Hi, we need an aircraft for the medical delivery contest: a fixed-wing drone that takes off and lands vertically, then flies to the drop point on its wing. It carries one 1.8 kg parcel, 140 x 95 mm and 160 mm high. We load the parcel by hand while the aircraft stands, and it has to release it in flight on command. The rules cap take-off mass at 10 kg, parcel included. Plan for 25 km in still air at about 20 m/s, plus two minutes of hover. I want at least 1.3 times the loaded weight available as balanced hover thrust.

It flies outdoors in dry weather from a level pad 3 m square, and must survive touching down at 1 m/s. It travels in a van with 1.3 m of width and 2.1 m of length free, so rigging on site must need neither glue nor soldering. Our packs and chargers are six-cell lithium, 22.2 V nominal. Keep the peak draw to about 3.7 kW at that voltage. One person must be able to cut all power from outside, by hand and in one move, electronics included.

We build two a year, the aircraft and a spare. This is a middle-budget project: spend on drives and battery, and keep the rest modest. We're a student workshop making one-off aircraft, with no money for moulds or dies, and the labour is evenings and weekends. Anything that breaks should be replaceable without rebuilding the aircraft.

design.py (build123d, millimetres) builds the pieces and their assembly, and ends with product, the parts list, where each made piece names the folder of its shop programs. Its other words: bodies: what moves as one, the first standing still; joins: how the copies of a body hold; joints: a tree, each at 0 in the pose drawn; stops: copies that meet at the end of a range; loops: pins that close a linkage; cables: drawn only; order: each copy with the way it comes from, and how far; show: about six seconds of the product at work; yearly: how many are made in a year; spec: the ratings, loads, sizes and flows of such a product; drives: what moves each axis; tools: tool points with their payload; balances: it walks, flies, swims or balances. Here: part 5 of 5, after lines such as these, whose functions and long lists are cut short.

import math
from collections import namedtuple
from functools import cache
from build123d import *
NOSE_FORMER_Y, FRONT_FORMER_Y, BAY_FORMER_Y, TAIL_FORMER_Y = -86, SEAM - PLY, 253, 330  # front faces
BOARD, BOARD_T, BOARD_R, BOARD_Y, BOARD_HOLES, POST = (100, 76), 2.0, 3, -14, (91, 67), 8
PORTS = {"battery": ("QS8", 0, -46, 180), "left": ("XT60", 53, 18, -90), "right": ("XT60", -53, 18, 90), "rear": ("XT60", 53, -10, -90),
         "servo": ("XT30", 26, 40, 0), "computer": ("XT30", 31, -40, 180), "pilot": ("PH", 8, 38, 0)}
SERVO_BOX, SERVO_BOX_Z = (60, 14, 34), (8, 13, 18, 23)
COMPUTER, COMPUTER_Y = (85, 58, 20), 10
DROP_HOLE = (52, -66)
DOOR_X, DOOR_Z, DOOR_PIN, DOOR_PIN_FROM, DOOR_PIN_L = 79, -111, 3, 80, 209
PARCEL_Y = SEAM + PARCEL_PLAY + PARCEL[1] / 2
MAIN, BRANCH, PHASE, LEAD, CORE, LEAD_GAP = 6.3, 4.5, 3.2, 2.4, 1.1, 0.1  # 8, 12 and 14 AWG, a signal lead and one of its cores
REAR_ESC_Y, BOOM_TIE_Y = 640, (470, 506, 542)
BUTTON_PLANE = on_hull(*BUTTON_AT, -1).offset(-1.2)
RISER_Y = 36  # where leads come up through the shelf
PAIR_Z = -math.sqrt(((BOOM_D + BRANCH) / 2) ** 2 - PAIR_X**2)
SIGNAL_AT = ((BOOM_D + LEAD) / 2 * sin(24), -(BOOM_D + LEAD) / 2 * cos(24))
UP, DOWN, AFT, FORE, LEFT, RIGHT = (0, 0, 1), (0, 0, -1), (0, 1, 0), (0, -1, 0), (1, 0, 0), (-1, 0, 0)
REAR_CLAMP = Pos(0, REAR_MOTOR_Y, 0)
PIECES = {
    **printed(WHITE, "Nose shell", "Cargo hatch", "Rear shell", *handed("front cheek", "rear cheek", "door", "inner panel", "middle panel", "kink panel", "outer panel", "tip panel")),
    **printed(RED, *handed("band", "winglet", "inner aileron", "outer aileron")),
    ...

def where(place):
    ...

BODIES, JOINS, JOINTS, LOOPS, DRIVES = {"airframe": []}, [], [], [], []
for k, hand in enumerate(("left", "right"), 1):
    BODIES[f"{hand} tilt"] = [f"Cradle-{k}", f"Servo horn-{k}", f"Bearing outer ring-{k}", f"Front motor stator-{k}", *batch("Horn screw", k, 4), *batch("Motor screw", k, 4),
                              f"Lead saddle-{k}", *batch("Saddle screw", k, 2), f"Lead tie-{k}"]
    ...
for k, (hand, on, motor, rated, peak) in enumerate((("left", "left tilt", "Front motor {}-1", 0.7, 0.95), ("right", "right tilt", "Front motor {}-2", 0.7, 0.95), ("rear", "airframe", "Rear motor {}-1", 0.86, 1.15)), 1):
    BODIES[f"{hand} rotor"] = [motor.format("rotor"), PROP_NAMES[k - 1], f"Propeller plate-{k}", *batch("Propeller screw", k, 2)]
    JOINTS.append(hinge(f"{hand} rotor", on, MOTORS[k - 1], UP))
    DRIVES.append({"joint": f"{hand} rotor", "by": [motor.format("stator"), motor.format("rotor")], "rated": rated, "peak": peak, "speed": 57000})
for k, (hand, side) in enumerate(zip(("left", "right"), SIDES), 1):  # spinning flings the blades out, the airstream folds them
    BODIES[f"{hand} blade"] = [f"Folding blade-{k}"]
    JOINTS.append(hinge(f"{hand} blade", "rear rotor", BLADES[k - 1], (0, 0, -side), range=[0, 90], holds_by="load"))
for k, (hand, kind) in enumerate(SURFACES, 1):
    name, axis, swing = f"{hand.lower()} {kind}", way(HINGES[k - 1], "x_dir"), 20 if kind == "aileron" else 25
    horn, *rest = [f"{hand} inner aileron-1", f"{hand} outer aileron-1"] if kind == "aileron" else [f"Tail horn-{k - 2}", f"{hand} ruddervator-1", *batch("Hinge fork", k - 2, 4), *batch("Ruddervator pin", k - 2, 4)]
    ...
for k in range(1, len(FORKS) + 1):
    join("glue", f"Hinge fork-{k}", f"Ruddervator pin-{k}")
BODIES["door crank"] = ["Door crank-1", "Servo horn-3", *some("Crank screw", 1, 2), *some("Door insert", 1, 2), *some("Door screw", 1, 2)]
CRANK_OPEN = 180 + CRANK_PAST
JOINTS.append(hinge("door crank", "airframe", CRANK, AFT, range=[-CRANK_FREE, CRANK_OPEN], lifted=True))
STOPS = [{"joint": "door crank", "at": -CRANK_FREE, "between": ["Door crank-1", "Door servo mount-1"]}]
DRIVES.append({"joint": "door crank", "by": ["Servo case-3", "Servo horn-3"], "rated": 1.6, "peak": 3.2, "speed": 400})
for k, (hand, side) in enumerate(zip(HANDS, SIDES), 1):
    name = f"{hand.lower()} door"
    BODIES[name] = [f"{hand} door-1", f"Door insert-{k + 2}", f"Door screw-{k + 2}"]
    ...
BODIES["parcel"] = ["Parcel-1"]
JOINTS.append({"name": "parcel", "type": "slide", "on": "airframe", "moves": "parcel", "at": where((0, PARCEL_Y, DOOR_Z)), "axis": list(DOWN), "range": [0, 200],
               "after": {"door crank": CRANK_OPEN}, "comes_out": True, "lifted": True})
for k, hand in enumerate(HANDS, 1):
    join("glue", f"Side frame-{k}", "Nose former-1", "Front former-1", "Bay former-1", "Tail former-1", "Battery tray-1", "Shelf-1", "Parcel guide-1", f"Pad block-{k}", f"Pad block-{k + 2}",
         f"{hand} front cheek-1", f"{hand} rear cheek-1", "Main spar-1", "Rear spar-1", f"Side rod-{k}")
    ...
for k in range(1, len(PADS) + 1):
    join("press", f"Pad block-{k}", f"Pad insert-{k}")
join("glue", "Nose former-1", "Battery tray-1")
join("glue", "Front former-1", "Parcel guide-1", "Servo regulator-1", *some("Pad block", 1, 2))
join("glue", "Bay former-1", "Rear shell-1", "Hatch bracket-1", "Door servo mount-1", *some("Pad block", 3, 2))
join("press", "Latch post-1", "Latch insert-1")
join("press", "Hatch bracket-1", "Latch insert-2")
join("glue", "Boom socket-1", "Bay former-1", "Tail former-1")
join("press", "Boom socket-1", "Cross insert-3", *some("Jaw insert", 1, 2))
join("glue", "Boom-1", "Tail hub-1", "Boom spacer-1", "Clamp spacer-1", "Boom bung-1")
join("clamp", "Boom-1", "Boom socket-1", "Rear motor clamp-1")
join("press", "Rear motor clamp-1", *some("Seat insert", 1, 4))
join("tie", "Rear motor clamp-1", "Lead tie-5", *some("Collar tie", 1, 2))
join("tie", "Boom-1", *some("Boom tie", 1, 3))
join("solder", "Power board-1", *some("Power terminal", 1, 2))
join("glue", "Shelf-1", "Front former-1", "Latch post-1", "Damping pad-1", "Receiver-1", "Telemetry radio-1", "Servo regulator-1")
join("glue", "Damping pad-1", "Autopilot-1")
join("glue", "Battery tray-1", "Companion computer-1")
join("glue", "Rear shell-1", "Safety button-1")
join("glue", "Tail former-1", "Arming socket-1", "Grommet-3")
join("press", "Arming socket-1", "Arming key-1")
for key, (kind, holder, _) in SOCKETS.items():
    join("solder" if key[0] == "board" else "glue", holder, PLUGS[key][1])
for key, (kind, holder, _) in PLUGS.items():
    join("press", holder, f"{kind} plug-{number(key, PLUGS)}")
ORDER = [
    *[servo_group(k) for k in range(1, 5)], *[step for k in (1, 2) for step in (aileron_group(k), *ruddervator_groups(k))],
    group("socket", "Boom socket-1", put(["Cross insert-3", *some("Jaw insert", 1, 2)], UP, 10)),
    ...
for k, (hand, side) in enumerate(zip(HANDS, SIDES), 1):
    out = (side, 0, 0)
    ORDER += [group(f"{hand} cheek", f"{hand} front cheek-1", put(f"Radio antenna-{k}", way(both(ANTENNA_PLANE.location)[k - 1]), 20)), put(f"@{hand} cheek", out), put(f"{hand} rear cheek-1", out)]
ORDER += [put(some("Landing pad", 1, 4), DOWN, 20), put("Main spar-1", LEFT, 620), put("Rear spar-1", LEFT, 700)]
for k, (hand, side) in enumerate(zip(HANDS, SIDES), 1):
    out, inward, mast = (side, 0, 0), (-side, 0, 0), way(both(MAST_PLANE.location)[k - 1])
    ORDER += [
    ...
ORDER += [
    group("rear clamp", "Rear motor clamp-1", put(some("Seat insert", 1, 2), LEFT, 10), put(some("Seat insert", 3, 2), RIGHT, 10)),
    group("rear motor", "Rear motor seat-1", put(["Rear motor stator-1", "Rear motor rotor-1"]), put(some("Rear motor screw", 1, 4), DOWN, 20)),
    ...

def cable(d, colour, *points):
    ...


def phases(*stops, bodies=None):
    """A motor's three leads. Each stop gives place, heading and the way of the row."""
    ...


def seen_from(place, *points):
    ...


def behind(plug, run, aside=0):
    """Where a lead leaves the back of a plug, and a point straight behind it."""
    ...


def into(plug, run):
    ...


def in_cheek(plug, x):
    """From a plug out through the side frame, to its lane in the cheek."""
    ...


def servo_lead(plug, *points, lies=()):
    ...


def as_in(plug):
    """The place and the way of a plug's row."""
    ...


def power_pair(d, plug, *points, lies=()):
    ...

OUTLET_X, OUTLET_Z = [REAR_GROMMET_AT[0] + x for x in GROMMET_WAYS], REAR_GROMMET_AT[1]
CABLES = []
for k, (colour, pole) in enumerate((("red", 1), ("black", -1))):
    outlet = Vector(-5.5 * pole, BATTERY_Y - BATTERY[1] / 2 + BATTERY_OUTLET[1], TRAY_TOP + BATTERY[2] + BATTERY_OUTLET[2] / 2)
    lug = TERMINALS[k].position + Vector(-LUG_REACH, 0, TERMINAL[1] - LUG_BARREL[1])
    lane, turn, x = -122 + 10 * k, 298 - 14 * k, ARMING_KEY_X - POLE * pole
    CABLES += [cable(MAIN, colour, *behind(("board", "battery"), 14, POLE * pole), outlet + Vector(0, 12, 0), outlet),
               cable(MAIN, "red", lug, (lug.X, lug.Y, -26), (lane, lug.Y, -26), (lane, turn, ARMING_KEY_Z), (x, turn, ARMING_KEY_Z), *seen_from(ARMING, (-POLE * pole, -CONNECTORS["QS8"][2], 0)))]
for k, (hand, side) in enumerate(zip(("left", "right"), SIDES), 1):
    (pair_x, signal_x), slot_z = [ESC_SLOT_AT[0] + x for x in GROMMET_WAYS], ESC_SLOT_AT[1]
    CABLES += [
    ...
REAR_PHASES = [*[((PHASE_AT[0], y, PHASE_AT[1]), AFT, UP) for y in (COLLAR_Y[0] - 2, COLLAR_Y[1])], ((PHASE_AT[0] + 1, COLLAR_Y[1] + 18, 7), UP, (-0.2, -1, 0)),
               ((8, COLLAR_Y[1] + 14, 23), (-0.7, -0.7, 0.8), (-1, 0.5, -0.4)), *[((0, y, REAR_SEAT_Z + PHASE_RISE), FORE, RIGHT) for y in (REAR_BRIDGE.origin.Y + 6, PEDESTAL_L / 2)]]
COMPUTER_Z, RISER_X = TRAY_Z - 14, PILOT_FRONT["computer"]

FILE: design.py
CABLES += [
    *power_pair(BRANCH, ("board", "rear"), *in_cheek(("board", "rear"), 108), (108, BOARD_Y + PORTS["rear"][2], OUTLET_Z), (108, 286, OUTLET_Z), (OUTLET_X[0], 286, OUTLET_Z), (OUTLET_X[0], 398, OUTLET_Z),
                (0, BOOM_TIE_Y[0] - 18, PAIR_Z), (0, BOOM_TIE_Y[-1] + 9, PAIR_Z), *into(("controller", 3, "XT60"), 13),
                lies=[((OUTLET_X[0], 305, OUTLET_Z), LEFT), *[((0, y, PAIR_Z), LEFT) for y in BOOM_TIE_Y[::2]], as_in(("controller", 3, "XT60"))]),
    cable(LEAD, "white", *in_cheek(("pilot", "rear controller", 1), 119), (119, 190, 27), (119, 306, -40), (OUTLET_X[1], 306, OUTLET_Z), (OUTLET_X[1], 402, OUTLET_Z),
          *[(SIGNAL_AT[0], y, SIGNAL_AT[1]) for y in (BOOM_TIE_Y[0] - 14, BOOM_TIE_Y[-1] + 13)], (9, 578, -32), *into(("controller", 3, "Servo"), 9)),
    *phases((behind(("controller", 3, "MR60"), 0)[0], AFT, UP), *[(*seen_from(REAR_CLAMP, p), heading, row) for p, heading, row in REAR_PHASES]),
    *servo_lead(("regulator", "door", 1), *in_cheek(("regulator", "door", 1), 106), (106, 150, 40), (113, 220, 22), *into(("servo", 3), 75), lies=[as_in(("servo", 3))]),
    cable(2, "grey", *in_cheek(("pilot", "button", -1), 119), (-119, 190, 27), (-119, 308, -14), (-45, 308, -14), (-45, 346, -14), *seen_from(BUTTON_PLANE.location, (0, 0, -30), (0, 0, -10))),
    cable(LEAD, "white", *behind(("pilot", "servo bus", -1), 16), *into(("regulator", "servo bus", -1), 28)),
    *power_pair(2.8, ("board", "servo"), *behind(("board", "servo"), 5), *[(PORTS["servo"][1], y, 45) for y in (52, FRONT_FORMER_Y - SERVO_BOX[1])]),
    cable(LEAD, "grey", *behind(("board", "pilot"), 7), *into(("pilot", "power", 0), 7)),
    *power_pair(LEAD, ("board", "computer"), *behind(("board", "computer"), 12), (DROP_HOLE[0], -75, 31), (*DROP_HOLE, COMPUTER_Z), (30, -34, COMPUTER_Z), (30, COMPUTER_Y - COMPUTER[1] / 2, COMPUTER_Z)),
    cable(LEAD, "grey", *behind(("pilot", "computer", 0), 14.5), (RISER_X, RISER_Y, -20), (RISER_X, 56, -40), (RISER_X, 56, COMPUTER_Z), (RISER_X, COMPUTER_Y + COMPUTER[1] / 2, COMPUTER_Z))]


def spin(turns):
    return {"left rotor": -360 * turns[0], "right rotor": 360 * turns[0], "rear rotor": 360 * turns[1]}


def tilt(left, right):
    return {"left tilt": left, "right tilt": right}


def fold(angle):
    return {"left blade": angle, "right blade": angle}


def steer(roll, pitch):
    return {"left aileron": roll, "right aileron": roll, "left ruddervator": pitch, "right ruddervator": -pitch}


product = {
    "name": "Tilt-rotor VTOL delivery drone",
    "yearly": 2,  # a student team's aircraft and its spare
    "pieces": PIECES, "bodies": BODIES, "joins": JOINS, "joints": JOINTS, "stops": STOPS, "loops": LOOPS, "drives": DRIVES, "order": ORDER,
    "tools": [{"on": "Left door-1", "at": where((DOOR_X / 2, PARCEL_Y, DOOR_Z)), "payload_kg": 0.9}, {"on": "Right door-1", "at": where((-DOOR_X / 2, PARCEL_Y, DOOR_Z)), "payload_kg": 0.9}],
    "balances": True,
    # Battery rail, 22.2 V (25.2 V full), 95 A in hover and 168 A for seconds: battery -> 8 AWG pair, QS8 -> power board -> two ring lugs, 8 AWG loop through the QS8 arming key -> current sensor.
    #   Nothing in this path can trip in flight: the pack only warns, and the controllers hold their currents to the limits below. Without those limits a full pack gives 207 A, which the board bears too.
    #   The key is the master switch: every rail hangs behind it, so pulling it stops rotors, servos and electronics.
    # Drive rail: power board -> XT60 and 12 AWG pairs to three 80 A speed controllers, limited to 50 A in front and 60 A at the rear -> MR60 and three 14 AWG phase leads to each motor.
    #   Each controller has a signal lead from the autopilot, and brakes its rotor.
    # Servo rail, 7.4 V 17 A at peak: power board, 10 A fuse -> XT30 -> 20 A servo power box -> a 4 A fuse and a three-core lead each to two tilt, two aileron, two ruddervator and the door servo.
    #   The autopilot sends the box only its servo bus. Every lead plugs into its servo; the aileron leads part at the wing joints too, the ruddervator leads under the hatch.
    # Logic rail, 5 V 3 A: 2 A fuse and converter on the power board -> autopilot -> receiver, telemetry radio, two GNSS heads (four cores, plugged at both ends), two airspeed probes, safety button (which holds all outputs off).
    # Computer rail, 22.2 V 0.5 A: power board, 2 A fuse -> companion computer -> camera and rangefinder; a serial lead joins it to the autopilot. Coaxial leads join radios and antennas.
    "cables": CABLES,
    "show": [
        {"move": {**spin((1, 1)), **fold(90)}, "seconds": 0.5, "steady": True},
        {"move": spin((3, 3)), "seconds": 0.5, "steady": True},
        {"move": {**spin((5, 5)), **tilt(15, -15)}, "seconds": 0.6, "steady": True},
        {"move": {**spin((10, 8)), **tilt(90, 90)}, "seconds": 1.4, "steady": True},
        {"move": {**spin((12, 8)), **fold(0), **steer(20, 25)}, "seconds": 0.6, "steady": True},
        {"move": {**spin((15, 8)), **steer(-20, -25)}, "seconds": 0.8, "steady": True},
        {"move": {**spin((19, 11)), **fold(90), **steer(0, 0), **tilt(0, 0)}, "seconds": 1.2, "steady": True},
        {"move": {**spin((21, 13)), "door crank": CRANK_OPEN}, "seconds": 0.7, "steady": True},
        {"move": {**spin((23, 15)), "parcel": 200}, "seconds": 0.6, "steady": True}],
    "spec": {"grams": 8200,
             "size": [2500, None, None], "volts": 22.2, "watts": 3700,
             "loads": [{"on": stator, "newtons": thrust, "way": list(UP)} for stator, thrust in (("Front motor stator-1", 52), ("Front motor stator-2", 52), ("Rear motor stator-1", 58))]},
}
